We need a machine that programs and tests small packaged chips for contract programming houses. They do this by hand or on borrowed lines today and can't keep up. Blank chips come on 12 mm EIA-481 tape (reels up to 330 mm) or in JEDEC trays, 322.6 x 135.9 x 7.62 mm over the tabs. Good ones leave in either form, the tape closed with heat-seal cover film, and rejects are kept apart. The first package is SOP-8, about 6.0 x 4.9 mm over the leads. Output tape from 8 to 44 mm should be possible later with change parts. Testing is electrical only, with the chip at rest.

Aim for 3,000 chips an hour when writing and testing take a full minute per chip. It should take 18 full trays at one loading, and tape must be changed without tools. Anything that picks up a chip has to be earthed. Fingers mustn't reach moving parts with the guards shut (ISO 13857). Customers have a 1.4 m goods door, a floor bay of 2.4 x 2.4 m, a 230 V single-phase 16 A outlet and 6 bar air. Keep the whole thing under 1,100 kg. The room is at 18 to 28 °C.

We expect to sell 60 a year, and each has to cost us less than 45,000 euros to build. We're a normal machine builder: our own milling, turning, sheet metal, welding and paint, and the usual outside suppliers for castings, mouldings, forgings, extrusions, printed parts, circuit boards, grinding, heat treatment and catalogue automation parts.

The designer's answer:

**What a minute of writing asks for**

3,000 chips an hour is one every 1.2 s, but each chip occupies a socket for a minute. So dozens of sockets must work at once. I group them in eights, each group opened together for two loading trips. At four chips per trip, a trip may take 4.8 s.

With 64 sockets a round lasts 64 x 1.2 = 76.8 s. Less 9.6 s of loading, that leaves 67 s for writing. With 56 sockets only 57.6 s would remain. Hence eight programmers of eight sockets.

A rotary indexer suits short tests. Here it would need more than fifty stations on its rim, so the sockets lie in a flat field and a gantry serves them.

**Four chips to a trip**

A chip needs eight vertical strokes: down and up at the feeder, twice at the socket, and at the output. With one nozzle, 38 mm at 300 mm/s makes 8 x 0.127 = 1.0 s of the 1.2 s allowed, and almost nothing is left for travel.

Four nozzles at a pitch of 40 mm match the pitch of feeders, cameras and sockets, so they pick and load together. From tape to tape, only the output is filled one chip at a time. That makes 14 strokes, or 1.8 s of the 4.8 s.

Each nozzle has its own 50 W servo with a brake, and a small stepper turns it. Four upward cameras measure the chips, so each is turned true before it meets its nest. The nests are 5.2 x 6.4 mm with a lead-in of 0.8 mm a side. A fifth camera on the head finds the stations.

The tip's bore of 1.6 mm holds 2.0 mm² x 0.08 MPa = 0.16 N, 200 times the weight of an SOP-8 of about 0.08 g.

**Three units through one door**

One chassis would be over 2 m each way and would not pass the goods door. I split the machine into a host, a taping stand and a tray stacker. The host is 1,170 mm deep over its stop button's guard, so it passes with its monitor and feeders off.

The taping stand reaches 937 mm beyond the host's front panel. Placed in line with host and stacker, it would make a row of almost 3 m, too long for the bay. It stands at the front left instead, and its track runs into the host beside the feeders.

**A frame that stays under the mass limit**

The host's frame is 80 x 80 x 5 mm steel tube under a 20 mm steel deck on eight pads. A 40 mm deck would add about 1.34 x 1.05 x 0.02 m x 7,850 = 220 kg and take the estimated 910 kg over the limit.

**Driving the gantry**

Linear motors would be quick, but the cost aim rules them out. Ball screws with a 40 mm lead reach 1,600 mm/s at 2,400 rpm, within the 3,000 rpm of ordinary servos. Whirling holds the X screw lower: with a root of about 17.5 mm and 1,104 mm between supports, it may turn at 15.1 x 10⁷ x 17.5 / 1,104² = 2,170 rpm. X must keep to that, or 1,445 mm/s, which adds 0.05 s to a 700 mm run. With a 20 mm lead the same 2,170 rpm would give X only 723 mm/s and add up to 0.5 s to each 700 mm run.

The cross beam is 80 x 150 mm in section, which takes two rails 120 mm apart with the screw in a channel between them. With I = 14.6 x 10⁶ mm⁴ and an 11 kg head, it sags 110 x 1,252³ / (48 x 69,000 x 14.6 x 10⁶) = 0.004 mm.

One screw at x = 150 drives the beam, from a covered trough between the programmers. A second screw and motor would remove the yaw, but cost more. Elastomer dampers take an overrun: 50 kg at 1.6 m/s is 64 J, shared by two dampers rated at 45 J each. With the head at the far right, the nearer takes 38 J. The motor's 1 kN over the 12 mm stroke adds 7 J and the turning screw more, so dampers of a higher rating at the same stroke are needed.

**Opening eight sockets at once**

Air is on site, so a 32 mm cylinder under each table pulls a pressing plate down on two guide bars. It gives 482 N at 6 bar, or 455 N once its return spring is overcome, which is 57 N a socket. If air fails, the plate lifts and the sockets close on their chips.

Deck, case, table and adapter locate in milled seats. The socket rows are therefore squared by the deck rather than by the play of screws.

**Tape in and tape out**

The input feeders are catalogue units from the placement trade. Designing our own for 240 a year would spend money on a solved problem. They dock by hand with a clamp lever.

On the output side one rail is fixed and one moves on two bars, for tape from 8 to 44 mm. A single wide sealing head would need changing with the width, so one head stands on a post by the fixed rail and another rides on the moving rail. Each shoe has a blade 0.6 x 48 mm, and 62 N on it gives 2.2 MPa. A regulator sets the peel strength for both. The shoes are H13, milled, nitrided and ground level on the blade.

**Trays**

Spring-extended fingers hold the input stack, so it stays up without air. They are 2 mm thick and enter the 3.85 mm gap between tray tabs. A lift lowers one tray to a belt-driven shuttle, which carries it 515 mm into the host. The output stack lies 685 mm from there, and a second lift pushes full trays up past gravity latches.

**Making sixty a year**

- Frame and gantry sides are sawn tube, welded. Pads and rail seats are machined after welding and stress relief, because welding pulls them out of true.
- The hood is 2 mm sheet, its front panel and doors 1.5 mm, laser-cut, folded and welded. Moulded panels would need large tools for 60 sets. The hood stands 3 mm clear of the frame and is shimmed at its screws, so it needn't match the weldment exactly.
- The cross beam and the 480 programmer cases a year are extrusions. The dies save cutting long channels and board slots from solid. Seats and rail faces are milled afterwards.
- The gantry's nut brackets, the nozzle carriages and the socket tables are milled 6061 plate. Spindles and nozzles are turned stainless steel, which also conducts static away from the chip.
- Windows are laser-cut acrylic; boards are FR4 from an assembler.
- Profile rails, ball screws, motors, cylinders, cameras, sockets, drives and safety gear are bought.

**Order of assembly**

The frame gets its electrics first, then the deck. Side frames, Y rails, Y screw and programmers follow while the top is open. The cross beam is set square, then dowel holes are reamed through saddles and beam together. Next come the head, cameras and feeder dock, then the hood. Stacker, monitor, feeders and taping stand are docked afterwards, and the rear hood doors go on last.

**Check against the brief**

The changes called for under the gantry, in this list and in the paragraph after it are not in the model below yet. All but the parts for other tape widths hold up its release.

- 3,000 chips an hour with a minute's writing: to be tested. I estimate 4.1 s a trip from tape to tape, against 4.8 s allowed. A tray whose pitch doesn't suit the nozzles is picked one chip at a time, which adds about 0.8 s, and it lies 460 mm beyond the feeders, which adds up to 2 x 460 / 1,445 = 0.6 s. At 5.5 s a trip would miss the aim. The nozzles must then stroke at 600 mm/s: 20 x 38 mm x (1/300 - 1/600) saves 1.3 s and leaves about 4.2 s, if the chips bear the faster landing.
- SOP-8, 12 mm tape and JEDEC trays: provided for in nests, track and tray bays; the feeders hold reels up to 330 mm. Rejects go to a tray of their own in the host. The film's seal is to be tested for EIA-481's peel force of 0.1 to 1.3 N. The first nozzle reaches only 10 mm past the middle of the shuttle's tray, so the other nozzles must serve its outer side.
- Output tape from 8 to 44 mm: the rail covers the range, but only 12 mm is tooled. Anvils, pocket cover, return wheel and film guides for other widths are still to be designed.
- 18 trays: met; the input guides hold 21.
- Tape change without tools: met for reels of 12 mm tape, by the clamp levers, star knob and thumb screws. A change of width needs keys; the buyer must say if that counts, as anvils and film guides would then need thumb screws.
- Earthed pick-up: to be tested. A spring joins the tip to the nozzle, which seats on the spindle, but the path onward crosses greased bearings bonded into the carriage. Grease and bonding film are no sure earth, so each spindle needs a brush wired to earth, whose drag the small turning motor must bear.
- Finger reach: missed. The taping stand's reels and pinch roller turn in the open, though the take-up's clutch slips at 0.3 N m. At the host, a 10 mm slot asks for 80 mm; the nozzles stay 82 mm behind the feeder guard in normal travel, but only 70 mm if the beam overruns 12 mm into its dampers. The stand needs a guard over reels and roller, with a switch that stops its drives; the bay has 0.33 m to spare for it. It must draw off forward, as the feeders, 92 mm from the carrier reel, leave a hinged one no room to swing. The beam's front limit and dampers must move back 12 mm, which leaves 82 mm even in an overrun. The nozzles then reach to 7.5 mm from the front edge of the shuttle's tray; whether any tray has pockets nearer the edge must be checked.
- Goods door: met at 1,170 of 1,400 mm. Floor bay: met with the doors shut, at about 2.07 x 2.07 m of 2.4 x 2.4 m, monitor and reels included. The rear doors swing about 0.57 m further back, at least 0.24 m out of the bay. That stays open: the buyer must be asked for the room, or the doors must lift off.
- Mass: about 910 of 1,100 kg by estimate; to be weighed.
- Supply: the 16 A outlet is met, at 2 kW of 230 V x 16 A = 3.7 kW. Air is to be tested: the regulator is set to the same 6 bar as the customer's line, so any drop in pressure comes off the openers' 455 N. It must be set to the line's lowest pressure, and the sockets' opening force checked against that.
- Room at 18 to 28 °C: to be tested with the cabinet's two fans.
- 45,000 euros: not costed; parts and hours must be priced before release. Catalogue feeders, ball screws, the single Y drive, extrusions and folded sheet serve it.

More trade-offs remain. The front window, hood doors and tray lid have switches but no locks, so the axes must stop before a hand arrives. All four need locks that open only once the axes stand still. The stacker's cabinet door has no switch, though the tray lifts move behind it. Captive screws must hold it shut, so that it opens only with a key. And with the head at the far left, peak thrust yaws the beam with about 260 N m, or 1.5 kN on each guide block; settling time needs a test.

design.py (build123d, millimetres) builds the pieces and their assembly, and ends with product, the parts list, where each made piece names the folder of its shop programs. Its other words: bodies: what moves as one, the first standing still; joins: how the copies of a body hold; joints: a tree, each at 0 in the pose drawn; stops: copies that meet at the end of a range; loops: pins that close a linkage; couples: gears, screws, belts and cables; springs: their two ends; order: each copy with the way it comes from, and how far; show: about six seconds of the product at work; yearly: how many are made in a year; spec: the ratings, loads, sizes and flows of such a product; drives: what moves each axis; tools: tool points with their payload; harnesses: wires and cables with their ends, holds and runs, cut to length; tolerances: datums, sizes and fits that matter, by piece. Part 1 of 16:

FILE: design.py
"""Four-nozzle chip programming and test handler with tape feeders, taping stand and tray stacker."""

import math
from dataclasses import dataclass, replace

from build123d import *


# ---------------------------------------------------------------- sizes
# A pair is a span (from, to) or a place. Repeated pieces lie about their own origin, single ones about their module's datum.

# Levels
SKIRT_Z = 100
DECK_Z = 650
PICK_Z = 845  # tape, trays and sockets meet the nozzles here
SHEET, DOOR_SHEET = 2, 1.5

# Base frame
FRAME_X, FRAME_Y, FRAME_Z = 670, 525, (120, 618)
TUBE, TUBE_WALL = 80, 5
LEG_X, LEG_Y = FRAME_X - TUBE / 2, FRAME_Y - TUBE / 2
LOW_RAIL_Z, TOP_RAIL_Z = FRAME_Z[0] + TUBE / 2, FRAME_Z[1] - TUBE / 2
DECK_T, PAD_T, FLOOR_T = 20, 12, 4
FLOOR_Z = FRAME_Z[0] + TUBE + FLOOR_T
HOST_FOOT, HOST_CASTER = (642, 496), (536, 504)  # a caster swivels clear of its raised foot

# Hood
HOST_X, HOST_Y, HOST_Z = 700, 565, 1516
OPENING_X = 590  # half the width between the posts
POST_R = 100
CORNER = (HOST_X - POST_R, -HOST_Y + POST_R)
PROUD, BEVEL_H, BEVEL_SLOPE = 30, 18, 30  # crown and plinths
PLINTH_Z, CROWN_Z = 261, 1464
ARCH_Y, ARCH_Z, ARCH_R, ARCH_DEPTH, ARCH_LIP = 432, 1468, 110, 25, 20
RECESS_X = HOST_X - ARCH_DEPTH
HOOD_PLAY = RECESS_X - SHEET - FRAME_X  # all round the welded frame; shims take it up at the screws
HOOD_IN_X, HOOD_IN_Y = FRAME_X + HOOD_PLAY, FRAME_Y + HOOD_PLAY
LIP_Y = ARCH_Y - ARCH_DEPTH - ARCH_LIP
SIDE_LEDGE_Z = 1076
PANE_T = 5
BOND_T, BOND_W = 0.6, 12  # the tape under the panes
WINDOW_Z = (1034, CROWN_Z - BEVEL_H)
RED_BAR_Z, FRONT_RAIL_Z = (967, 994), (914, 1040)
RED_BAR_WALL, RED_BAR_R = 4, 4.5
FEEDER_OPENING_X = 90
SILL_Z = 630
DOOR_DEPTH, DOOR_GAP = 20, 2
HINGE_INSET, HINGE_DEPTH = 8, 6  # a concealed hinge's axis from the door's edge and face
ROOF_HINGE = (-401, HOST_Z + 5.5)
STRUT_X, STRUT_ON_ROOF, STRUT_ON_DOOR = 573, (-420, 1454.5), (-546, 1200)
DOOR_OPEN, WINDOW_OPEN, GAS_SPRING_STROKE = 95, 75, 80
TRAY_GAP_Y, TRAY_GAP_Z = (-453, -63), (645, 900)

# Console
POD_Z, PANEL_X = (1114, 1419), 649
POD_X, POD_Y = HOST_X + SHEET, -HOST_Y - SHEET
STOP_Z = 1316
TOWER_AT, TOWER_D, TOWER_BASE, TOWER_TIER = (670, -490), 55, 63, 54
ARM_PIVOT, ARM_LENGTH, ARM_W, ARM_Z = (752, -539), 310, 36, (1236, 1267)
MONITOR_TURN = -7
MONITOR_W, MONITOR_Z = 536, (1313, 1639)
SHELF_W, SHELF_T, SHELF_Y, SHELF_Z = 432, 3, (-252, -52), (1091, 1126)

# Gantry
HEAD_X, HEAD_Y = 330, -55
X_TRAVEL, Y_TRAVEL, Z_STROKE = (-500, 500), (-420, 270), 40
SIDE_X, SIDE_TUBE, SIDE_Y, SIDE_Z = 626, 60, 520, 925
Y_RAIL_Z, Y_RAIL_LENGTH, X_RAIL_LENGTH = 935, 890, 1180
BEAM_Y, BEAM_Z, BEAM_X = (95, 175), (980, 1130), 650  # y from the nozzle row
BEAM_MID = sum(BEAM_Y) / 2
SADDLE_LENGTH, SADDLE_T = 180, 15
X_RAIL_Z = (995, 1115)
X_MOTOR_X, X_SCREW_AT, X_SCREW_LENGTH = -560, (107, 1055), 1080
Y_MOTOR_Y, Y_SCREW_AT, Y_SCREW_LENGTH = 403, (150, 770), 775
SCREW_D, SCREW_LEAD, SCREW_HEIGHT = 20, 40, 28
THREAD_START = 93  # from the motor's flange
CHAIN_W, CHAIN_H, CHAIN_R, CHAIN_PITCH, Y_CHAIN_X = 50, 35, 75, 32, -555
BUFFER_D = 20
DAMPER_D, DAMPER_L = 28, 26  # rails, screws and chains leave room for the dampers' stroke of 12

# Head
PITCH = 40  # nozzles, feeders, cameras and sockets
ROW = [(k - 1.5) * PITCH for k in range(4)]
HEAD_W, HEAD_PLATE_Y, HEAD_PLATE_Z = 170, (55, 67), (905, 1235)
Z_RAIL_MID, Z_RAIL_LENGTH, Z_MOTOR_Z = 1000, 80, 1160
PINION_D, PINION_X = 16, 4
LOWER_LUG, UPPER_LUG, BEARING_FLANGE = (926, 935), (985, 994), 1
TURN_MOTOR_Y, TURN_PULLEY_D = 24, 12.2

# Programmers and deck stations
STATION_X, STATION_Y = (-170, 10, 290, 470), (45, 235)
STATION_W, CASE_Y, SOCKET_ROW, GUIDE_Y = 168, 55, 25, 70
SEAT_DEPTH, SEAT_PLAY = 1.5, 0.1  # milled seats square case to deck, table to case and adapter to table: a row of sockets lies within 0.15 of the nozzles' line
CHIP_NEST, NEST_LEAD_IN = (5.2, 6.4), 0.8  # SOP-8, JEDEC MS-012
TABLE_Z = (162, 178)  # over the deck
BOARD_T = 1.6
OPENER_STROKE = 10
GUIDE_D, BUSHING_D, BUSHING_LENGTH = 10, 19, 29  # LM10UU
DOWEL_D, DOWEL_L, SMALL_DOWEL_D, SMALL_DOWEL_L = 6, 24, 2, 16  # ISO 8734
CAMERAS_AT, REJECT_AT = (-20, -150), (-290, -150)
TRAY_L, TRAY_OVER_TABS, TRAY_W, TRAY_T, TRAY_PLAY = 315, 322.6, 135.9, 7.62, 0.7  # JEDEC tray
TRAY_Z = 837
TAPE_W, TAPE_PLAY, TAPE_HOLE_EDGE, TAPE_PITCH, SPROCKET_TEETH = 12, 0.4, 1.75, 4, 48  # EIA-481
FILM_W, FILM_OFFSET = 9.3, 1.2  # the cover tape, and its middle from the carrier's, away from the sprocket holes
SPROCKET_R = SPROCKET_TEETH * TAPE_PITCH / math.tau
SPROCKET_Z = PICK_Z - 31.5

# Feeders
FEEDERS_X = -30
TAPE_WAY_X = (-(TAPE_W + TAPE_PLAY) / 2, (TAPE_W + TAPE_PLAY) / 2)
FEEDER_W, FEEDER_Y, TAIL_T = 30, (-600, -330), 16
TAIL_X = (TAPE_WAY_X[0], TAPE_WAY_X[0] + TAIL_T)
CRADLE_PAD_T, CRADLE_ARM_T = 6, 4
CRADLE_X = (-8, TAIL_X[1] + CRADLE_PAD_T + CRADLE_ARM_T)
DOCK_Z, DOCK_WALL_TOP = (702, 717), 800
CLAMP_BAR_Y, CLAMP_BAR_T = (-575, -560), 5
KEEL_W, KEEL_H, KEEL_Y = 8, 5, (-520, -345)
NOSE_LUG_Z, NOSE_LUG_L, FEEDER_DRAW = (772, 782), 8, 12  # the lug holds the nose down against the tail's overhang
FEEDER_LATCH_AT, FEEDER_LATCH_T, FEEDER_LATCH_OPEN = (-520, 728), 3, 12
SPROCKET_Y, PEEL_AT, SPOOL_BAY_X = -372, (-546, 823), 8
SPOOL_D, SPOOL_HUB, SPOOL_W, SPOOL_FLANGE = 44, 18, FILM_W + 0.4, 1.2  # it holds 25 m of film, a full reel's
TAPE_WAY_Z, TAPE_WAY_H, TAPE_WAY_R, RAMP_Y, RAMP_ANGLE = 790, 7, 40, -539, 30  # EIA-481 asks for bends of R30 or more
REEL_PIN_AT = (-1011, 792)
WASTE_W, WASTE_Y, WASTE_R = 144, (-262, -212), 70  # the chute for the emptied carrier tapes

# Taping stand
FACE_X, FACE_T, STAND_BACK_X = -270, 8, -384
STAND_Y, COLUMN_Y, COLUMN_Z, SHOULDER_Z = (-1290, -660), -926, 1141, 733
STAND_BASE_X, STAND_BASE_Z = -50, (88, 113)
REEL_X, DRAG_T, REEL_BORE, ARBOR_D = -246, 2, 13, 12.8  # EIA-481 reel bore
CARRIER_AT, CARRIER_D, CARRIER_W = (-1148, 428), 604, 56
TAKE_UP_AT, TAKE_UP_D, TAKE_UP_W = (-1337, 866), 330, 16
COVER_AT, COVER_D, COVER_W = (-1080, 1166), 222, 12
MOTOR_BOX_Y, MOTOR_BOX_Z = -1393, (808, 894)
TRACK_X, TRACK_Y, TRACK_BED_Z = -130, (-1037, -316), (763, 787)
TAPE_X = -244  # the tape's fixed edge
TAPE_MID = TAPE_X + (TAPE_W + TAPE_PLAY) / 2
FILM_X = TAPE_MID + FILM_OFFSET  # reel, post, guide and blades all stand on the cover tape's line
TAPE_WIDTHS = (8, 44)
TAPE_PLACE_Y = -360  # where the nozzles fill the pockets
INDEX_Y, WIDTH_SCREW_AT = -1056, (-980, 815)
SEAL_STROKE, SEAL_GAP = 5, 4  # the shoes meet the anvils with 1 of the stroke in hand
FIXED_LEDGE, MOVING_LEDGE, POCKET_WAY = 3.2, 1, 6.6  # the rails pass any pocket of EIA-481; anvils and return wheel pass an SOP-8's, 5.8 over its walls

# Tray stacker: y from its middle
STACKER_Y = -258
CABINET_X, CABINET_Y, CABINET_Z = (748, 1215), 223, (108, 738)
CABINET_DOOR_X, CABINET_DOOR_Z = (785, 1180), (146, 607)
COVER_X, COVER_Y, COVER_Z, COVER_R = (724, 1226), 276, 1066, 35
LID_X, LID_Z, SLAT, SLATS, SLAT_SEAM, LID_CORNER_R = (875, 1194), 855, 25, 7, 0.8, 10
LID_PIVOT = (216, 1054)  # hinges, stops and the open lid all stay behind the trays
BED_X, BED_Y, BED_Z = (300, 1214), 190, 750
WORK_X, INPUT_X, OUTPUT_X = 430, 945, 1115  # both stacks lift straight out through the lid's opening
MAGAZINE_TOP, WINDOW_GUIDE_TOP, LEAD_IN, SHUTTLE_LEAD_IN = 995, 896, (2, 6), 3  # 21 trays; the guides by the end window are low
WALL_T, WALL_Z, STACK_Z, LATCH_Z, RIBS_Z, FINGER_T = 12, 838, 860, 844, 850, 2
LIFT_STROKE, LIFT_GUIDE_Y, FINGER_STROKE = 40, 115, 10
BELT_Y, BELT_X, BELT_Z, SHUTTLE_PULLEY_D, SHUTTLE_LEAD = 66, (330, 1180), (762, 777), 30.7, 100  # 20 teeth of 5 mm

# Electrics
BACKPLATE_Y, BACKPLATE_TOP, DIN_RAIL_Z = 300, 480, 375
DUCT_Z, DUCT_LENGTH, DUCT_PITCH = 235, 1040, 40

# ---------------------------------------------------------------- materials and finishes
S235, DC01, SHAFT_STEEL, SS304, SS303 = "mild steel S235", "steel DC01", "hardened shaft steel", "stainless steel 304", "stainless steel 303"
AL, AL_PROFILE, AL_SHEET, ACRYLIC, ACETAL, FR4 = "aluminium 6061-T6", "aluminium 6063-T6", "aluminium 5052-H32", "acrylic", "acetal (POM)", "FR4"
WHITE, GREY, RED_PAINT, SLATE = "#e4e4e2 paint", "#c8c8c6 paint", "#f0282d paint", "#70738c paint"
ALU, BLACK_ALU, STEEL, CHROME, NICKEL, DARK_STEEL = "aluminium", "black anodised aluminium", "stainless steel", "chrome", "nickel", "blackened steel"
BLACK, IVORY, BLUE, AMBER, RED = "#1c1c1c plastic", "#e8e8e6 plastic", "#3a9de0 plastic", "#f59a14 plastic", "#f0282d plastic"
SMOKED, RUBBER, GREEN_BOARD = "#1e1616 smoked plastic", "black rubber", "#1f7a3a plastic"

# ---------------------------------------------------------------- features
# Across an axis, places are (y, z) for "x", (x, z) for "y" and (x, y) for "z".
CUT = Mode.SUBTRACT
RIGHT, LEFT, BACK, FRONT, UP, DOWN = (1, 0, 0), (-1, 0, 0), (0, 1, 0), (0, -1, 0), (0, 0, 1), (0, 0, -1)
WAYS = {"x": RIGHT, "y": BACK, "z": UP}
CENTRE = [(0, 0)]


def both(half, about=0):
    return about - half, about + half


def grid(us, vs):
    return [(u, v) for u in us for v in vs]


def spaced(count, pitch):
    return [(k - (count - 1) / 2) * pitch for k in range(count)]


def polar(radius, angle):
    return radius * math.cos(math.radians(angle)), radius * math.sin(math.radians(angle))


def frame(origin, x_dir=RIGHT, z_dir=UP):
    return Plane(origin, x_dir, z_dir).location


def facing(origin, way):
    """A place whose z axis points the given way; on a wall its y axis points up."""
    return frame(origin, RIGHT if abs(Vector(way).Z) > 0.9 else Vector(UP).cross(Vector(way)), way)


def pad(axis, sketch, span, mode=Mode.ADD):
    """Extrudes a sketch along an axis, over a span."""
    start = {"x": Plane.YZ.offset(min(span)), "y": Plane.XZ.offset(-min(span)), "z": Plane.XY.offset(min(span))}[axis]
    extrude(start * sketch, amount=max(span) - min(span), dir=WAYS[axis], mode=mode)


def outline(corners):
    """A polygon; a corner's third number is its radius."""
    with BuildSketch() as s:
        Polygon(*[c[:2] for c in corners], align=None)
        for u, v, radius in [c for c in corners if len(c) > 2 and c[2]]:
            fillet(min(s.vertices(), key=lambda p: math.hypot(p.X - u, p.Y - v)), radius)
    return s.sketch


def prism(axis, corners, span, mode=Mode.ADD):
    pad(axis, outline(corners), span, mode)


def tiles(axis, places, w, h, span, mode=Mode.ADD, r=0):
    """Rectangles, with a corner radius, round the places."""
    with BuildSketch() as s, Locations(*places):
        if r:
            RectangleRounded(w, h, r)
        else:
            Rectangle(w, h)
    pad(axis, s.sketch, span, mode)


def block(x, y, z, mode=Mode.ADD, r=0, along="z"):
    """A box between three spans; r rounds the edges along one axis."""
    u, v, span = {"x": (y, z, x), "y": (x, z, y), "z": (x, y, z)}[along]
    tiles(along, [(sum(u) / 2, sum(v) / 2)], abs(u[1] - u[0]), abs(v[1] - v[0]), span, mode, r)


def rods(axis, places, d, span, mode=Mode.ADD):
    with BuildSketch() as s, Locations(*places):
        Circle(d / 2)
    pad(axis, s.sketch, span, mode)


def bores(axis, places, d, span):
    rods(axis, places, d, span, CUT)


def reamed(axis, places, d, mouth, end):
    """Blind reamed holes; the drill goes 2 further."""
    bores(axis, places, d, (mouth, end))
    bores(axis, places, d - 0.2, (mouth, end + math.copysign(2, end - mouth)))


def slots(axis, places, length, width, span, angle=0, mode=CUT):
    with BuildSketch() as s, Locations(*places):
        SlotOverall(length, width, rotation=angle)
    pad(axis, s.sketch, span, mode)


def flats(across, span, sides=6, mode=Mode.ADD):
    with BuildSketch() as s:
        RegularPolygon(across / 2, sides, major_radius=False)
    pad("z", s.sketch, span, mode)


def turned(corners, mode=Mode.ADD, angle=360):
    """Revolves an (r, z) outline about z."""
    revolve(Plane.XZ * outline(corners), Axis.Z, angle, mode=mode)


def stepped(start, *steps, bore=0):
    """A turned piece along z; each step is (diameter, z of its end)."""
    starts = [start, *[z for _, z in steps]]
    turned([(bore / 2, start), *[c for (d, z), z0 in zip(steps, starts) for c in ((d / 2, z0), (d / 2, z))], (bore / 2, starts[-1])])


def box_tube(axis, w, h, wall, span, r=None):
    with BuildSketch() as s:
        RectangleRounded(w, h, r or 1.5 * wall)
        offset(amount=-wall, mode=CUT)
    pad(axis, s.sketch, span)


def sheet_section(line, t=SHEET):
    """Bent sheet that lies to the left of a line. Bends have an inside radius of t; a corner's third number is a rolled outside radius."""
    ways = [(Vector(b[:2]) - Vector(a[:2])).normalized() for a, b in zip(line, line[1:])]
    near, far = [], []
    for corner, before, after in zip(line, [ways[0], *ways], [*ways, ways[-1]]):
        across = Vector(corner[:2]) + Vector(UP).cross(before + after) * (t / (1 + before.dot(after)))
        outside = corner[2] if len(corner) > 2 else 2 * t
        turn = before.cross(after).Z
        radii = (0, 0) if abs(turn) < 1e-6 else (outside, outside - t) if turn > 0 else (outside - t, outside)
        near.append((*corner[:2], radii[0]))
        far.append((across.X, across.Y, radii[1]))
    return near + far[::-1]


def folded(axis, line, span, t=SHEET):
    prism(axis, sheet_section(line, t), span)


def pan(width, height, pull=0, depth=DOOR_DEPTH, t=DOOR_SHEET):
    """A panel with its face on y = 0 and four flanges behind; with pull, the top one leans back as a finger grip."""
    top = [(pull, height), (0, height - pull)] if pull else [(depth, height), (0, height)]
    folded("x", [*top, (0, 0), (depth, 0)], both(width / 2 - 2 * t), t)
    folded("z", [(-width / 2, depth), (-width / 2, 0), (width / 2, 0), (width / 2, depth)], (2 * t, height - pull - 2 * t), t)


# ---------------------------------------------------------------- screws
COARSE = {2: 0.4, 3: 0.5, 4: 0.7, 5: 0.8, 6: 1, 8: 1.25, 10: 1.5, 12: 1.75, 16: 2}
CORE = {2: 1.6, 3: 2.5, 4: 3.3, 5: 4.2, 6: 5, 8: 6.8, 10: 8.5, 12: 10.2, 16: 14}
CLEARANCE = {2: 2.4, 3: 3.4, 4: 4.5, 5: 5.5, 6: 6.6, 8: 9, 10: 11}
CAP_HEADS = {2: (3.8, 1.5), 3: (5.5, 2.5), 4: (7, 3), 5: (8.5, 4), 6: (10, 5), 8: (13, 6), 10: (16, 8)}  # ISO 4762: head, key
BUTTON_HEADS = {3: (5.7, 2), 4: (7.6, 2.5), 5: (9.5, 3), 6: (10.5, 4)}  # ISO 7380
CAP, BUTTON, SET = "Cap screw", "Button screw", "Set screw"
STANDARDS = {CAP: "ISO4762 {} with thread lock", BUTTON: "ISO7380 {} with nylon locking patch", SET: "ISO4026 {} with thread lock"}  # the gantry shakes them all; button screws also hold acrylic, which a liquid lock would crack


@dataclass(frozen=True)
class Screws:
    """Like screws: each seat lies under a head, with z toward it; sunk is the counterbore's depth."""

    d: int
    length: int
    seats: tuple
    kind: str = CAP
    sunk: float = 0

    def at(self, *places):
        return replace(self, seats=tuple(place * seat for place in places for seat in self.seats))

    def seen_from(self, place):
        return self.at(place.inverse())

    def singly(self):
        return [replace(self, seats=(seat,)) for seat in self.seats]


def screws(d, length, side, level, places, kind=CAP, sunk=0):
    """Screws that go in from a side ("+z"), their heads bearing at a level on that axis."""
    way = Vector(WAYS[side[1]]) * (1 if side[0] == "+" else -1)
    points = [{"x": (level, u, v), "y": (u, level, v), "z": (u, v, level)}[side[1]] for u, v in places]
    return Screws(d, length, tuple(facing(point, way) for point in points), kind, sunk)


def clear(*patterns):
    """Clearance holes and counterbores."""
    for s in patterns:
        with Locations(*s.seats):
            Cylinder(CLEARANCE[s.d] / 2, s.length, align=(Align.CENTER, Align.CENTER, Align.MAX), mode=CUT)
            if s.sunk:
                Cylinder(CAP_HEADS[s.d][0] / 2 + 0.5, s.sunk, align=(Align.CENTER, Align.CENTER, Align.MIN), mode=CUT)


def tap(*patterns):
    """Tapped holes that run two pitches past the tips, their core holes two more."""
    for s in patterns:
        with Locations(*s.seats):
            Cylinder(s.d / 2, s.length + 2 * COARSE[s.d], align=(Align.CENTER, Align.CENTER, Align.MAX), mode=CUT)
            Cylinder(CORE[s.d] / 2, s.length + 4 * COARSE[s.d], align=(Align.CENTER, Align.CENTER, Align.MAX), mode=CUT)


def thread(d, start, end, male=True, pitch=None):
    ends = [[0, 0, e] if isinstance(e, (int, float)) else list(e) for e in (start, end)]
    return {"male": male, "d": d, "pitch": pitch or COARSE[d], "from": ends[0], "to": ends[1]}


def tapped(s, grip):
    """The threads of a bought unit that takes these screws through a grip."""
    return [thread(s.d, (seat * Pos(Z=-grip)).position, (seat * Pos(Z=-s.length - 2 * COARSE[s.d])).position, male=False) for seat in s.seats]


def make_cap_screw(d, length):
    head, key = CAP_HEADS[d]
    with BuildPart() as p:
        turned([(0, -length), (0.38 * d, -length), (d / 2, 0.12 * d - length), (d / 2, 0), (head / 2, 0), (head / 2, 0.9 * d), (head / 2 - 0.09 * d, d), (0, d)])
        flats(key, (0.45 * d, d), mode=CUT)
    return p.part


def make_button_screw(d, length):
    head, key = BUTTON_HEADS[d]
    with BuildPart() as p:
        turned([(0, -length), (0.38 * d, -length), (d / 2, 0.12 * d - length), (d / 2, 0), (head / 2, 0), (head / 2, 0.1 * d), (0.42 * head, 0.3 * d), (0.24 * head, 0.55 * d), (0, 0.55 * d)])
        flats(key, (0.2 * d, d), mode=CUT)
    return p.part


def make_set_screw(d, length):
    with BuildPart() as p:
        turned([(0, -length), (0.38 * d, -length), (d / 2, 0.12 * d - length), (d / 2, 0), (0, 0)])
        flats(d / 2, (-0.4 * length, 0), mode=CUT)
    return p.part


# ---------------------------------------------------------------- parts list, joins and order
PIECES, PLACES, BODY_OF = {}, {}, {}
JOINS, JOINTS, STOPS, LOOPS, COUPLES, DRIVES, SPRINGS = [], [], [], [], [], [], []
HOST = Location()
APPROACH = 1500  # how far off a piece starts, unless its step says


def enter(name, entry, places, body):
    """Lists copies of a piece. body is one name, or a list of names among which the copies are shared in turn."""
    places, bodies = places if isinstance(places, (list, tuple)) else [places], [body] if isinstance(body, str) else body
    PIECES[name] = entry
    before = len(PLACES.setdefault(name, []))
    PLACES[name] += places
    new = [f"{name}-{before + k + 1}" for k in range(len(places))]
    BODY_OF.update({copy: bodies[k * len(bodies) // len(new)] for k, copy in enumerate(new)})
    return new


def made(name, material, finish, at=HOST, body="frame", **more):
    enter(name, {"folder": name.lower().replace(" ", "_").replace("-", "_"), "material": material, "finish": finish, **more}, at, body)
    return lambda make: make


def bought(name, sold_as, finish, grams, at=HOST, body="frame", **more):
    enter(name, {"bought": sold_as, "finish": finish, **({"grams": grams} if grams else {}), **more}, at, body)
    return lambda make: make


def also(name, at, body="frame"):
    """Lists more copies of a piece that serves in several places, and gives their names."""
    return enter(name, PIECES[name], at, body)


def copies(name, part):
    return [place * part for place in PLACES[name]]


def every(*names):
    """The copies of the pieces named; a copy's own name, or a list of copies, stands for itself."""
    return [copy for name in names for copy in (name if isinstance(name, list) else [f"{name}-{k + 1}" for k in range(len(PLACES[name]))] if name in PLACES else [name])]


def share(name, k, among):
    """The copies of a piece that belong to the k-th of several like units."""
    each = len(every(name)) // among
    return every(name)[k * each:(k + 1) * each]


def numbered(name, count):
    return [f"{name} {k + 1}" for k in range(count)]


def join(how, first, *seconds):
    """Joins each copy of the first piece to its share of the others' copies."""
    ones, others = every(first), every(*seconds)
    count = max(len(ones), len(others))
    JOINS.extend([ones[k * len(ones) // count], others[k * len(others) // count], how] for k in range(count))


def fasten(pattern, body="frame", travel=None, path=None, **more):
    """The steps that drive a pattern's screws, one for each side that they come from."""
    size = f"M{pattern.d}x{pattern.length}"
    sides = {}
    for copy, seat in zip(enter(f"{pattern.kind} {size}", {"bought": STANDARDS[pattern.kind].format(size), "finish": STEEL}, pattern.seats, body), pattern.seats):
        sides.setdefault(tuple(round(c, 6) + 0.0 for c in seat.z_axis.direction), []).append(copy)
    return [{"put": names, **({"path": path} if path else {"from": list(way), "travel": travel or pattern.length + pattern.sunk + 1}), **more} for way, names in sides.items()]


def put(names, way=None, *patterns, **more):
    """The step that brings pieces from one side, and those that screw them on."""
    names = every(*([names] if isinstance(names, str) else names))
    bodies = more.pop("body", None) or [BODY_OF.get(n, "frame") for n in names if n.rpartition("-")[0] == names[0].rpartition("-")[0]]
    return [{"put": names, **({"from": list(way), "travel": APPROACH} if way else {}), **more}, *[step for s in patterns for step in fasten(s, bodies)]]


def put_units(names, way, *patterns, **more):
    """Bought units of several pieces, one unit a step; the screws belong to the first piece's body."""
    count = min(len(PLACES[name]) for name in names)
    ways = way if isinstance(way, list) else [way] * count
    steps = [step for k in range(count) for step in put([c for name in names for c in share(name, k, count)], ways[k], **more)]
    return steps + [step for s in patterns for step in fasten(s, [BODY_OF[c] for c in every(names[0])])]


def put_each(name, ways, **more):
    return [step for copy, way in zip(every(name), ways) for step in put(copy, way, **more)]


def group(name, *steps):
    return [{"group": name, "steps": [step for some in steps for step in some]}]


def joint(name, kind, on, moves, at, axis, span=None, **more):
    at = at.position if isinstance(at, Location) else at
    JOINTS.append({"name": name, "type": kind, "on": on, "moves": moves, "at": list(at), "axis": list(axis), **({"range": list(span)} if span else {}), **more})


def stop(name, at, first, second):
    STOPS.append({"joint": name, "at": at, "between": [first, second]})


def spring(copy, first, second, seat, sizes):
    """A coil spring that stands on the first body at a seat, and bears on the second."""
    SPRINGS.append({"copy": copy, "from": [first, list(seat.position)], "to": [second, list((seat * Pos(Z=sizes["fitted_length"])).position)]})


def drive(name, case, output, rated, peak, speed, brake=False):
    DRIVES.append({"joint": name, "by": [case, output], "rated": rated, "peak": peak, "speed": speed, "brake": brake})


# ---------------------------------------------------------------- catalogue shapes
def levelling_foot(d, rim, top_d, shoulder, height):
    with BuildPart() as p:
        turned([(0, 0), (d / 2, 0), (d / 2, rim), (top_d / 2, shoulder), (8, shoulder), (8, height - 1), (7, height), (0, height)])
        flats(24, (shoulder, shoulder + 13))
    return p.part


def caster_fork(wheel_d, height, trail, width, stem=12):
    """A swivel caster's fork, hanging from z = 0 by an M12 stem."""
    axle = (trail, wheel_d / 2 - height)
    with BuildPart() as p:
        tiles("z", CENTRE, wheel_d, wheel_d, (-3, 0), r=6)
        stepped(-12, (width + 20, -3), (12, stem))
        tiles("z", CENTRE, wheel_d - 5, width + 8, (-15, -12))
        for y in ((width / 2 + 1, width / 2 + 4), (-width / 2 - 4, -width / 2 - 1)):
            prism("y", [(-wheel_d / 2, -12), (trail - 7, axle[1] - 11, 7), (trail + 9, axle[1] - 11, 7), (wheel_d / 2, -12)], y)
        rods("y", [axle], 8, both(width / 2 + 6))
        for y in both(width / 2 + 5):
            rods("y", [axle], 13, both(1, y))  # the axle's rivet heads
    return p.part


def caster_wheel(wheel_d, height, trail, width):
    axle = (trail, wheel_d / 2 - height)
    with BuildPart() as p:
        rods("y", [axle], wheel_d, both(width / 2))
        fillet(p.edges().filter_by(GeomType.CIRCLE), 4)
        bores("y", [axle], 8, both(width))
    return p.part


@dataclass(frozen=True)
class Guide:
    """A profile rail along x on z = 0, and its block."""

    width: float
    height: float
    block_w: float
    block_l: float
    top: float
    under: float
    holes: tuple
    d: int
    sunk: float
    pitch: float

    def rail_screws(self, length, screw):
        count = int((length - 15) // self.pitch) + 1
        return screws(self.d, screw, "+z", self.height - self.sunk, [((k - (count - 1) / 2) * self.pitch, 0) for k in range(count)], sunk=self.sunk)

    def block_screws(self, screw, grip, sunk=0):
        return screws(self.d, screw, "+z", self.top + grip, grid(both(self.holes[0] / 2), both(self.holes[1] / 2)), sunk=sunk)

    def section(self, play=0):
        w, h, groove = self.width / 2 + play, self.height + play, self.height / 8
        side = [(w, 0), (w, 0.7 * self.height - groove), (w - groove, 0.7 * self.height), (w, 0.7 * self.height + groove), (w, h)]
        return side + [(-u, v) for u, v in side[::-1]]

    def rail(self, length, fixing):
        with BuildPart() as p:
            prism("x", self.section(), both(length / 2))
            clear(fixing)
        return p.part

    def block(self, fixing):
        with BuildPart() as p:
            block(both(0.34 * self.block_l), both(self.block_w / 2), (self.under, self.top))
            block(both(self.block_l / 2), both(self.block_w / 2 - 0.5), (self.under, self.top - 0.5))  # end caps and wipers
            if self.width >= 15:
                rods("x", [(0, self.top - 5.5)], 6, (0, self.block_l / 2 + 6))  # grease nipple
            prism("x", self.section(0.03), both(self.block_l), CUT)
            tap(fixing)
        return p.part


GUIDE_9 = Guide(9, 6.5, 20, 40, 10, 2, (16, 15), 3, 3.5, 60)
GUIDE_15 = Guide(15, 15, 34, 61.4, 28, 4.3, (26, 26), 4, 5.3, 120)
GUIDE_20 = Guide(20, 17.5, 44, 77.5, 30, 4.6, (36, 32), 5, 8.5, 120)


def servo_case(size, length, pilot, shaft_d, flange, fixing):
    """A servo motor behind z = 0, its corners relieved for the screws."""
    with BuildPart() as p:
        tiles("z", CENTRE, size, size, (-length, 0), r=size / 12)
        tiles("z", grid(both(size / 2), both(size / 2)), 0.38 * size, 0.38 * size, (-length, -flange), CUT, r=size / 20)
        rods("z", CENTRE, pilot - 0.03, (0, 2.5))
        bores("z", CENTRE, shaft_d + 0.1, (-20, 3))
        clear(fixing)
    return p.part


def stepper_case(size, length, pilot, shaft_d, fixing):
    """A square motor behind z = 0 with tapped holes in its face."""
    with BuildPart() as p:
        tiles("z", CENTRE, size, size, (-length, 0))
        chamfer(p.edges().filter_by(Axis.Z), size / 14)
        rods("z", CENTRE, pilot - 0.03, (0, 1.5))
        bores("z", CENTRE, shaft_d + 0.1, (-20, 2))
        tap(fixing)
    return p.part


def motor_shaft(d, length, inside=20, flat=None):
    """flat: the angle at which the flat for a set screw lies."""
    with BuildPart() as p:
        stepped(-inside, (d, length))
        if flat is not None:
            tiles("z", [polar(d - 0.5, flat)], d, d, (3, length), CUT)
    return p.part


def ring(outer, inner, length):
    with BuildPart() as p:
        stepped(0, (outer, length), bore=inner)
    return p.part


def dowel(d, length):
    """ISO 8734, at the top of its m6 band."""
    with BuildPart() as p:
        stepped(0, (d + 0.012, length))
        chamfer(p.edges().filter_by(GeomType.CIRCLE), d / 10)
    return p.part


FITTING_H = 12


def push_fitting(hose):
    with BuildPart() as p:
        flats(hose + 6, (0, FITTING_H - 3))
        stepped(0, (hose + 2, FITTING_H - 1.5), (hose + 5, FITTING_H))
    return p.part


def air_ports(ports, hose, depth):
    """Ports that run so deep into a unit, each with a push-in fitting for its hose."""
    with Locations(*ports):
        add(push_fitting(hose))
    with Locations(*[port * Pos(Z=FITTING_H) for port in ports]):
        Cylinder(hose / 2 - 0.75, FITTING_H + depth, align=(Align.CENTER, Align.CENTER, Align.MAX), mode=CUT)


def coil(wire, outer, fitted_length, **_):
    return ring(outer, outer - 2 * wire, fitted_length)


def panel_switch(w, h, proud, hole, panel, depth=25):
    """A snap-in unit: bezel and key before z = 0, a barbed barrel behind."""
    with BuildPart() as p:
        tiles("z", CENTRE, w, h, (0, 0.7 * proud), r=2)
        tiles("z", CENTRE, w - 5, h - 5, (0, proud), r=1)
        turned([(0, 0), (hole / 2 - 0.1, 0), (hole / 2 - 0.1, -panel), (hole / 2 + 0.4, -panel), (hole / 2 - 0.1, -panel - 3), (hole / 2 - 0.1, -depth), (0, -depth)])
    return p.part


def panel_meter(w, h, proud, cut_out, panel, depth):
    """A panel instrument with a sunk display and a clip on each side."""
    half = cut_out[0] / 2
    with BuildPart() as p:
        tiles("z", CENTRE, w, h, (0, proud), r=2)
        tiles("z", [(0, 0.04 * h)], 0.76 * w, 0.6 * h, (proud - 0.6, proud), CUT)
        tiles("z", CENTRE, cut_out[0] - 0.2, cut_out[1] - 0.2, (-depth, 0), r=3)
        prism("y", [(-half - 0.5, -panel), (half + 0.5, -panel), (half - 0.1, -panel - 5), (0.1 - half, -panel - 5)], both(6))
    return p.part


def shoulder_screw(shoulder, threaded, d=8):
    """ISO 7379, the shoulder above z = 0 and the thread below."""
    thread_d, head_d, head_h = {6: (5, 10, 4.5), 8: (6, 13, 5.5), 12: (10, 18, 9)}[d]
    with BuildPart() as p:
        stepped(-threaded, (thread_d, 0), (d - 0.04, shoulder), (head_d, shoulder + head_h))
        flats(d / 2, (shoulder + 2, shoulder + head_h), mode=CUT)
    return p.part


def bonding_tape(w, h, r):
    """A closed strip inside a rounded rectangle."""
    with BuildPart() as p:
        tiles("z", CENTRE, w, h, (0, BOND_T), r=r)
        tiles("z", CENTRE, w - 2 * BOND_W, h - 2 * BOND_W, (0, BOND_T), CUT, r=max(0, r - BOND_W))
    return p.part


# ================================================================ base frame
STACKER = Pos(0, STACKER_Y, 0)
LEGS = grid(both(LEG_X), both(LEG_Y))
INNER_RAIL_X = (-250, Y_SCREW_AT[0])
DECK_PADS = LEGS + grid(INNER_RAIL_X, [-40]) + grid(INNER_RAIL_X[1:], both(LEG_Y))
DECK_R, DECK_SLOTS = 8, [(x, sum(STATION_Y) / 2) for x in STATION_X]
DECK_WAYS = [(DECK_SLOTS, 70, 40), ([(Y_CHAIN_X, 230)], 50, 110), ([(CAMERAS_AT[0], CAMERAS_AT[1] - 7)], 150, 32)]  # to programmers, Y chain and cameras
DECK_WAYS += [([(FEEDERS_X, sum(WASTE_Y) / 2)], WASTE_W + 58, 58)]  # from the waste chute
CASE_SEATS, CASE_SEAT_L, CASE_SEAT_R = grid((sum(STATION_X[:2]) / 2, sum(STATION_X[2:]) / 2), STATION_Y), 380, 15  # each takes two programmers
REAR_HOLE, CONSOLE_HOLE, STACKER_HOLE, STAND_HOLE, DOCK_HOLE = (430, 400), (555, -370), (560, -158), (-310, -400), (88, -290)
STRIP_Y, STRIP_Z = (155, 280), (FRAME_Z[1] - TUBE - SHEET, FRAME_Z[1] - TUBE)
DECK_SCREWS = screws(10, 20, "+z", DECK_Z - 11, DECK_PADS, sunk=11)


def corners(z):
    """The four corners for a plate that is drawn at the rear right about its middle plane, in the order of LEGS."""
    return [Pos(Z=z) * turn for turn in (Rot(Z=180), Rot(Y=180), Rot(X=180), Rot())]


@made("Frame leg", S235, GREY, [Pos(x, y, FRAME_Z[0]) for x, y in LEGS])
def make_frame_leg():
    with BuildPart() as p:
        box_tube("z", TUBE, TUBE, TUBE_WALL, (0, FRAME_Z[1] - FRAME_Z[0]))
    return p.part


@made("Long tube", S235, GREY, [Pos(0, y, z) for z, y in grid((LOW_RAIL_Z, TOP_RAIL_Z), both(LEG_Y))])
def make_long_tube():
    with BuildPart() as p:
        box_tube("x", TUBE, TUBE, TUBE_WALL, both(FRAME_X - TUBE))
        bores("y", grid((*both(POST_SCREW_X), *both(DOOR_X - CATCH_X)), [0]), 5, both(TUBE / 2))  # M5 for posts and door catches
    return p.part


@made("Cross tube", S235, GREY, [Pos(x, 0, LOW_RAIL_Z) for x in (*both(LEG_X), 0)] + [Pos(x, 0, TOP_RAIL_Z) for x in (*both(LEG_X), *INNER_RAIL_X)])
def make_cross_tube():
    with BuildPart() as p:
        box_tube("y", TUBE, TUBE, TUBE_WALL, both(FRAME_Y - TUBE))
        bores("x", [(y, 0) for y in (*both(LIP_SCREW_Y), *both(PANEL_SCREW_Y))], 5, both(TUBE / 2))  # M5 for posts and side panels
    return p.part


@made("Foot plate", S235, GREY, corners((SKIRT_Z + FRAME_Z[0]) / 2))
def make_foot_plate():
    thick = both((FRAME_Z[0] - SKIRT_Z) / 2)
    with BuildPart() as p:
        block((495, FRAME_X), (440, FRAME_Y), thick, r=5)
        bores("z", [HOST_FOOT], 16, thick)
        bores("z", [HOST_CASTER], 12, thick)
    return p.part


@made("Deck pad", S235, GREY, [Pos(x, y, FRAME_Z[1]) for x, y in DECK_PADS])
def make_deck_pad():
    with BuildPart() as p:
        tiles("z", CENTRE, TUBE - 4, TUBE - 4, (0, PAD_T), r=6)
        bores("z", CENTRE, 10, (0, PAD_T))
    return p.part


@made("Cabinet floor", S235, GREY)
def make_cabinet_floor():
    thick = (FLOOR_Z - FLOOR_T, FLOOR_Z)
    with BuildPart() as p:
        block(both(FRAME_X - TUBE - 5), both(LEG_Y), thick, r=5)
        slots("z", grid(range(-480, -150, 30), (-300, -160)), 110, 8, thick, 90)  # air inlet
        tie_slots("Cabinet floor", FLOOR_T + 0.2)
        tap(BACKPLATE_SCREWS, COMPUTER_SCREWS, MANIFOLD_SCREWS, DUMP_VALVE_SCREWS)
    return p.part


@made("Cable strip", DC01, GREY)
def make_cable_strip():
    """The harnesses that cross the cabinet hang from it."""
    with BuildPart() as p:
        block(both(LEG_X - 20), STRIP_Y, STRIP_Z, r=5)
        tie_slots("Cable strip")
    return p.part


@made("Deck", S235, NICKEL)
def make_deck():
    thick = (DECK_Z - DECK_T, DECK_Z)
    with BuildPart() as p:
        block(both(FRAME_X - 1), both(FRAME_Y - 1), thick, r=DECK_R)
        for places, across, along in DECK_WAYS:
            slots("z", places, max(across, along), min(across, along), thick, 90 * (along > across))
        bores("z", [*grid(both(REAR_HOLE[0]), REAR_HOLE[1:]), CONSOLE_HOLE, STACKER_HOLE, STAND_HOLE], 50, thick)
        bores("z", [DOCK_HOLE], 30, thick)
        bores("z", TRACK_PILLARS, PILLAR_STUD_D, thick)
        bores("z", DOCK_RISERS, RISER_STUD_D, thick)
        bores("z", grid(both(520), both(400)), 12, thick)  # M12 for lifting eyes
        bores("z", POST_FOOT_DOWELS, DOWEL_D, (DECK_Z + POST_FOOT_T - DOWEL_L - 2, DECK_Z))
        tiles("z", CASE_SEATS, CASE_SEAT_L, 2 * CASE_Y + SEAT_PLAY, (DECK_Z - SEAT_DEPTH, DECK_Z), CUT, r=CASE_SEAT_R)
        clear(DECK_SCREWS, CASE_SCREWS.at(*STATIONS), CAMERA_STAND_SCREWS.at(CAMERAS), PILLAR_SCREWS.at(REJECT))
        tap(*POST_FOOT_SCREWS, Y_BED_SCREWS, CHAIN_SCREWS.at(Y_CHAIN), BED_DOCK_SCREWS.at(STACKER), SILL_SCREWS.at(*SILLS))
        tap(STILE_SCREW, WASTE_SCREWS)
    return p.part


HOST_FEET = grid(both(HOST_FOOT[0]), both(HOST_FOOT[1]))
STACKER_FEET_X, STACKER_CASTERS_X, STACKER_FOOT_Y, FOOT_BAR_T = (808, 1157), (904, 1061), 173, 12
STACKER_FEET = grid(STACKER_FEET_X, both(STACKER_FOOT_Y, STACKER_Y))
STACKER_UNDER = CABINET_Z[0] - FOOT_BAR_T
CASTER = (65, 88, 8, 30)  # wheel, height, trail, width
CASTERS = [Pos(x, y, SKIRT_Z) * Rot(Z=180) for x, y in grid(both(HOST_CASTER[0]), both(HOST_CASTER[1]))]
CASTERS += [Pos(x, y, STACKER_UNDER) * Rot(Z=180) for x, y in grid(STACKER_CASTERS_X, both(STACKER_FOOT_Y, STACKER_Y))]


@bought("Host foot", "levelling foot M16, base 120", CHROME, 1100, [Pos(x, y) for x, y in HOST_FEET], threads=[thread(16, 42, 150)])
def make_host_foot():
    return levelling_foot(120, 12, 96, 28, 150)


FOOT_BOSS_H, FOOT_NUT_H = 14, 14.8
FOOT_BOSSES = [Pos(x, y, STACKER_UNDER - FOOT_BOSS_H) for x, y in STACKER_FEET]


@made("Foot boss", S235, GREY, FOOT_BOSSES)
def make_foot_boss():
    return ring(28, 16, FOOT_BOSS_H)


@bought("Foot nut", "ISO4032 M16", STEEL, 0, [seat * Pos(Z=-FOOT_NUT_H) for seat in [Pos(x, y, SKIRT_Z) for x, y in HOST_FEET] + FOOT_BOSSES])
def make_foot_nut():
    with BuildPart() as p:
        flats(24, (0, FOOT_NUT_H))
        turned([(8, 0), (12, 0), (14, 1.5), (14, FOOT_NUT_H - 1.5), (12, FOOT_NUT_H), (8, FOOT_NUT_H)], Mode.INTERSECT)
    return p.part


@bought("Caster fork", "swivel caster 65, stem M12, 250 kg", STEEL, 420, CASTERS, threads=[thread(12, 0, 12)])
def make_caster_fork():
    return caster_fork(*CASTER)


@bought("Caster wheel", "swivel caster 65, stem M12, 250 kg", BLACK, 130, CASTERS)
def make_caster_wheel():
    return caster_wheel(*CASTER)


# ================================================================ hood
ROOF_Z = HOST_Z - SHEET
POST_FLANGE_X, POST_FLANGE_Y = OPENING_X - 25, HOOD_IN_Y + SHEET
POST_SCREW_X, LIP_SCREW_Y, PANEL_SCREW_Y = OPENING_X - 15, LIP_Y + 9, 330
POST_SCREWS = {way: screws(5, 12, way + "y", sign * POST_FLANGE_Y, grid(both(POST_SCREW_X), (LOW_RAIL_Z, TOP_RAIL_Z)), BUTTON) for way, sign in (("-", -1), ("+", 1))}
LIP_SCREWS = screws(5, 12, "+x", RECESS_X, grid(both(LIP_SCREW_Y), [TOP_RAIL_Z]), BUTTON)
SIDE_PANEL_SCREWS = screws(5, 12, "+x", FRAME_X + SHEET, grid(both(PANEL_SCREW_Y), (LOW_RAIL_Z, TOP_RAIL_Z)), BUTTON)
RED_BAR_SCREWS = screws(4, 10, "+y", -HOOD_IN_Y + SHEET, [(x, sum(RED_BAR_Z) / 2) for x in both(POST_SCREW_X)], BUTTON)
SIDES = [Rot(Z=180), Rot()]  # left, right
SIDE_PANE_Z, PANE_RAIL = SIDE_LEDGE_Z - 71, (12, 30, 10)  # the rail's depth, its height under the pane, its lip
PANE_REBATE = (BOND_T + PANE_T + 0.2, 1)  # its depth, and the room under the pane
PANEL_TOP_SCREWS = screws(5, 12, "+x", RECESS_X, grid(both(PANEL_SCREW_Y), [SIDE_PANE_Z - PANE_RAIL[1] / 2]), BUTTON)
ARCH_CENTRE = (ARCH_Y - ARCH_R, ARCH_Z - ARCH_R)
ARCH_BLOCK = ARCH_R + 3
ARCH_SECTION = sheet_section([(1.5 * ARCH_BLOCK, ARCH_DEPTH), (ARCH_R, ARCH_DEPTH, 3 * SHEET), (ARCH_R - ARCH_DEPTH, 0, 3 * SHEET), (ARCH_R - ARCH_DEPTH - ARCH_LIP, 0)])
CORNER_FLAT = CORNER[0] - OPENING_X
FRONT_CORNERS = [Pos(-CORNER[0], CORNER[1]) * Rot(Z=-90), Pos(*CORNER)]
BOW = 30
CHANNEL_WAY_Z = (840, 1018)


def post(radius):
    """A corner post at the front right, with its flange behind the doors and its bevel into the side's arch."""
    line = [(POST_FLANGE_X, -POST_FLANGE_Y), (OPENING_X, -POST_FLANGE_Y), (OPENING_X, -HOST_Y), (HOST_X, -HOST_Y, radius), (HOST_X, -ARCH_Y), (RECESS_X, ARCH_DEPTH - ARCH_Y), (RECESS_X, -LIP_Y)]
    folded("z", line, (SKIRT_Z, ROOF_Z))
    block((FRAME_X - 1, HOST_X + 1), (-ARCH_CENTRE[0] - ARCH_BLOCK, 0), (ARCH_CENTRE[1], HOST_Z), CUT)
    clear(POST_SCREWS["-"], LIP_SCREWS)


def front_post():
    post(POST_R)
    clear(RED_BAR_SCREWS)
    block((POST_FLANGE_X, OPENING_X + SHEET), both(5, -POST_FLANGE_Y), (FRONT_RAIL_Z[1], HOST_Z), CUT)  # room for the window's cheek and gas spring


@made("Right front post", DC01, WHITE)
def make_right_front_post():
    with BuildPart() as p:
        front_post()
        block((FRAME_X - 1, HOST_X + 1), TRAY_GAP_Y, TRAY_GAP_Z, CUT)
        prism("z", [CORNER, *[(CORNER[0] + u, CORNER[1] + v) for u, v in (polar(200, -84), polar(200, -25))]], (POD_Z[0] + 4, POD_Z[1] - 25), CUT)  # behind the switches
    return p.part


@made("Left front post", DC01, WHITE)
def make_left_front_post():
    with BuildPart() as p:
        front_post()
        mirror(about=Plane.YZ, mode=Mode.REPLACE)
    return p.part

@made("Left rear post", DC01, WHITE, Rot(Z=180))
def make_left_rear_post():
    with BuildPart() as p:
        post(2 * SHEET)
        block((POST_FLANGE_X, OPENING_X + SHEET), both(5, -POST_FLANGE_Y), CHANNEL_WAY_Z, CUT)  # the beam's cable channel runs in here on the dampers' stroke
        tie_slots("Left rear post")
    return p.part


@made("Right rear post", DC01, WHITE)
def make_right_rear_post():
    with BuildPart() as p:
        post(2 * SHEET)
        mirror(about=Plane.XZ, mode=Mode.REPLACE)
        tie_slots("Right rear post")
    return p.part


@made("Side header", DC01, WHITE, SIDES)
def make_side_header():
    with BuildPart() as p:
        folded("y", [(RECESS_X, ARCH_Z - ARCH_DEPTH - ARCH_LIP), (RECESS_X, ARCH_Z - ARCH_DEPTH), (HOST_X, ARCH_Z), (HOST_X, ROOF_Z)], both(ARCH_CENTRE[0]))
        block((HOST_X - SHEET, HOST_X), both(ARCH_CENTRE[0] + ARCH_BLOCK), (ARCH_CENTRE[1] + ARCH_BLOCK, ROOF_Z))
    return p.part


@made("Arch corner", DC01, WHITE, [side * frame((RECESS_X, y, ARCH_CENTRE[1]), way, RIGHT) for side in SIDES for y, way in ((-ARCH_CENTRE[0], UP), (ARCH_CENTRE[0], BACK))])
def make_arch_corner():
    with BuildPart() as p:
        turned(ARCH_SECTION, angle=90)
        block((0, ARCH_BLOCK), (0, ARCH_BLOCK), (-SHEET, ARCH_DEPTH), Mode.INTERSECT)
    return p.part


def corner_band(height):
    """A band that stands proud round a front post, about the post's centre."""
    outer, tab = POST_R + PROUD, CORNER_FLAT - 12  # its ends turn in and lie on the post
    with BuildPart() as p:
        folded("z", [(-tab, -POST_R), (-CORNER_FLAT, -POST_R), (-CORNER_FLAT, -outer), (outer, -outer, outer), (outer, CORNER_FLAT), (POST_R, CORNER_FLAT), (POST_R, tab)], (0, height))
    return p.part


@made("Plinth band", DC01, WHITE, [corner * Pos(Z=SKIRT_Z) for corner in FRONT_CORNERS])
def make_plinth_band():
    return corner_band(PLINTH_Z - SKIRT_Z)


@made("Crown band", DC01, WHITE, [corner * Pos(Z=CROWN_Z) for corner in FRONT_CORNERS])
def make_crown_band():
    return corner_band(ROOF_Z - CROWN_Z)


def round_the_post(section, flat=CORNER_FLAT):
    """Sweeps an (r, z) section round a front post, and on along its two flats."""
    with BuildPart() as p:
        turned(section, angle=90)
        prism("y", section, (-flat, 0))
        prism("x", section, (-flat, 0))
    return p.part


def bevel_form(inset):
    """What lies under the bevel's outer face, or with an inset under its inner one. Its ends are rounded like the band's."""
    slope, floor = math.radians(BEVEL_SLOPE), -PROUD
    face = [(r, BEVEL_H - (r - POST_R) * math.tan(slope) - inset / math.cos(slope)) for r in (POST_R + PROUD + 15, POST_R - 15)]
    with BuildPart() as p:
        add(round_the_post([*face, *[(r, floor) for r, _ in face[::-1]]], CORNER_FLAT - inset))
        fillet([p.faces().sort_by(axis)[0].edges().sort_by(Axis.Z)[-1] for axis in (Axis.X, Axis.Y)], 2 * SHEET - inset)
    return p.part


@made("Corner bevel", DC01, WHITE, [corner * place for corner in FRONT_CORNERS for place in (frame((0, 0, PLINTH_Z), FRONT), frame((0, 0, CROWN_Z), RIGHT, DOWN))])
def make_corner_bevel():
    with BuildPart() as p:
        add(bevel_form(0))
        add(bevel_form(SHEET), mode=CUT)
        add(round_the_post([(POST_R, 0), (POST_R + PROUD, 0), (POST_R + PROUD, BEVEL_H), (POST_R, BEVEL_H)]), mode=Mode.INTERSECT)
    return p.part


@made("Roof", DC01, WHITE)
def make_roof():
    lobe_y, edge_x, edge_y = CORNER[1] + CORNER_FLAT, HOST_X + PROUD, -HOST_Y - PROUD
    half = [(OPENING_X, ROOF_HINGE[0] + 1), (OPENING_X, edge_y, 4), (edge_x, edge_y, POST_R + PROUD), (edge_x, lobe_y, 4), (HOST_X, lobe_y), (HOST_X, HOST_Y, 4)]
    with BuildPart() as p:
        prism("z", half + [(-x, *rest) for x, *rest in half[::-1]], (ROOF_Z, HOST_Z))
        bores("z", [TOWER_AT], 22.3, (ROOF_Z, HOST_Z))
    return p.part


@made("Roof bow", S235, WHITE, [Pos(0, y, ROOF_Z - BOW / 2) for y in (ROOF_HINGE[0] + 1 + BOW / 2, 90, HOST_Y - BOW / 2)])
def make_roof_bow():
    with BuildPart() as p:
        box_tube("x", BOW, BOW, 2, both(OPENING_X))
    return p.part


RAIL_LIP_Y = 14 - HOOD_IN_Y
WINDOW_BUFFERS = grid(both(500), [WINDOW_Z[0] - 6])
INTERLOCK_SCREWS = screws(4, 16, "+z", 12, [(x, 0) for x in both(11)])
WINDOW_INTERLOCK_X, DOOR_INTERLOCK_X, LID_REST_W, CATCH_BRACKET_T = 420, 70, 40, 4
INTERLOCKS = [Pos(WINDOW_INTERLOCK_X, -HOOD_IN_Y + 10, FRONT_RAIL_Z[1])] + [frame((x, HOST_Y - BOW - 3, ROOF_Z - BOW - CATCH_BRACKET_T), RIGHT, DOWN) for x in both(DOOR_INTERLOCK_X)]
INTERLOCKS += [STACKER * Pos(sum(LID_X) / 2, SHEET - COVER_Y + LID_REST_W - 11, LID_Z)]
WINDOW_INTERLOCK_SCREWS = replace(INTERLOCK_SCREWS, length=20).at(INTERLOCKS[0])
FEEDER_INTERLOCKS = [Pos(FEEDERS_X + x, FEEDER_Y[1] + 9.5, DOCK_WALL_TOP) for x in ROW]  # one for each feeder's place


@made("Front rail", DC01, WHITE)
def make_front_rail():
    step, top = FRONT_RAIL_Z
    with BuildPart() as p:
        folded("x", [(-HOOD_IN_Y + 18, top), (-HOOD_IN_Y, top), (-HOOD_IN_Y, step), (RAIL_LIP_Y, step), (RAIL_LIP_Y, step - 17)], both(OPENING_X - 4))
        bores("y", WINDOW_BUFFERS, 4, both(5, -HOOD_IN_Y))
        bores("y", GUARD_HOLES + FEEDER_TUNNEL_HOLES, GUARD_SCREWS.d, both(5, RAIL_LIP_Y))
        clear(RED_BAR_SCREWS, WINDOW_INTERLOCK_SCREWS)
    return p.part


@made("Interlock pad", S235, WHITE, INTERLOCKS[0] * Pos(Z=-SHEET))
def make_interlock_pad():
    with BuildPart() as p:
        block(both(18), (-6, 8), (-4, 0), r=2)
        tap(WINDOW_INTERLOCK_SCREWS.seen_from(PLACES["Interlock pad"][0]))
    return p.part


@bought("Window buffer", "rubber-coated pot magnet 12 x 7, stud M4, 13 N", RUBBER, 5, [facing((x, -HOOD_IN_Y, z), FRONT) for x, z in WINDOW_BUFFERS], threads=[thread(4, -6, 0)])
def make_window_buffer():  # the pair stops the window and holds its steel grip
    with BuildPart() as p:
        stepped(-6, (4, 0), (12, 7))
    return p.part
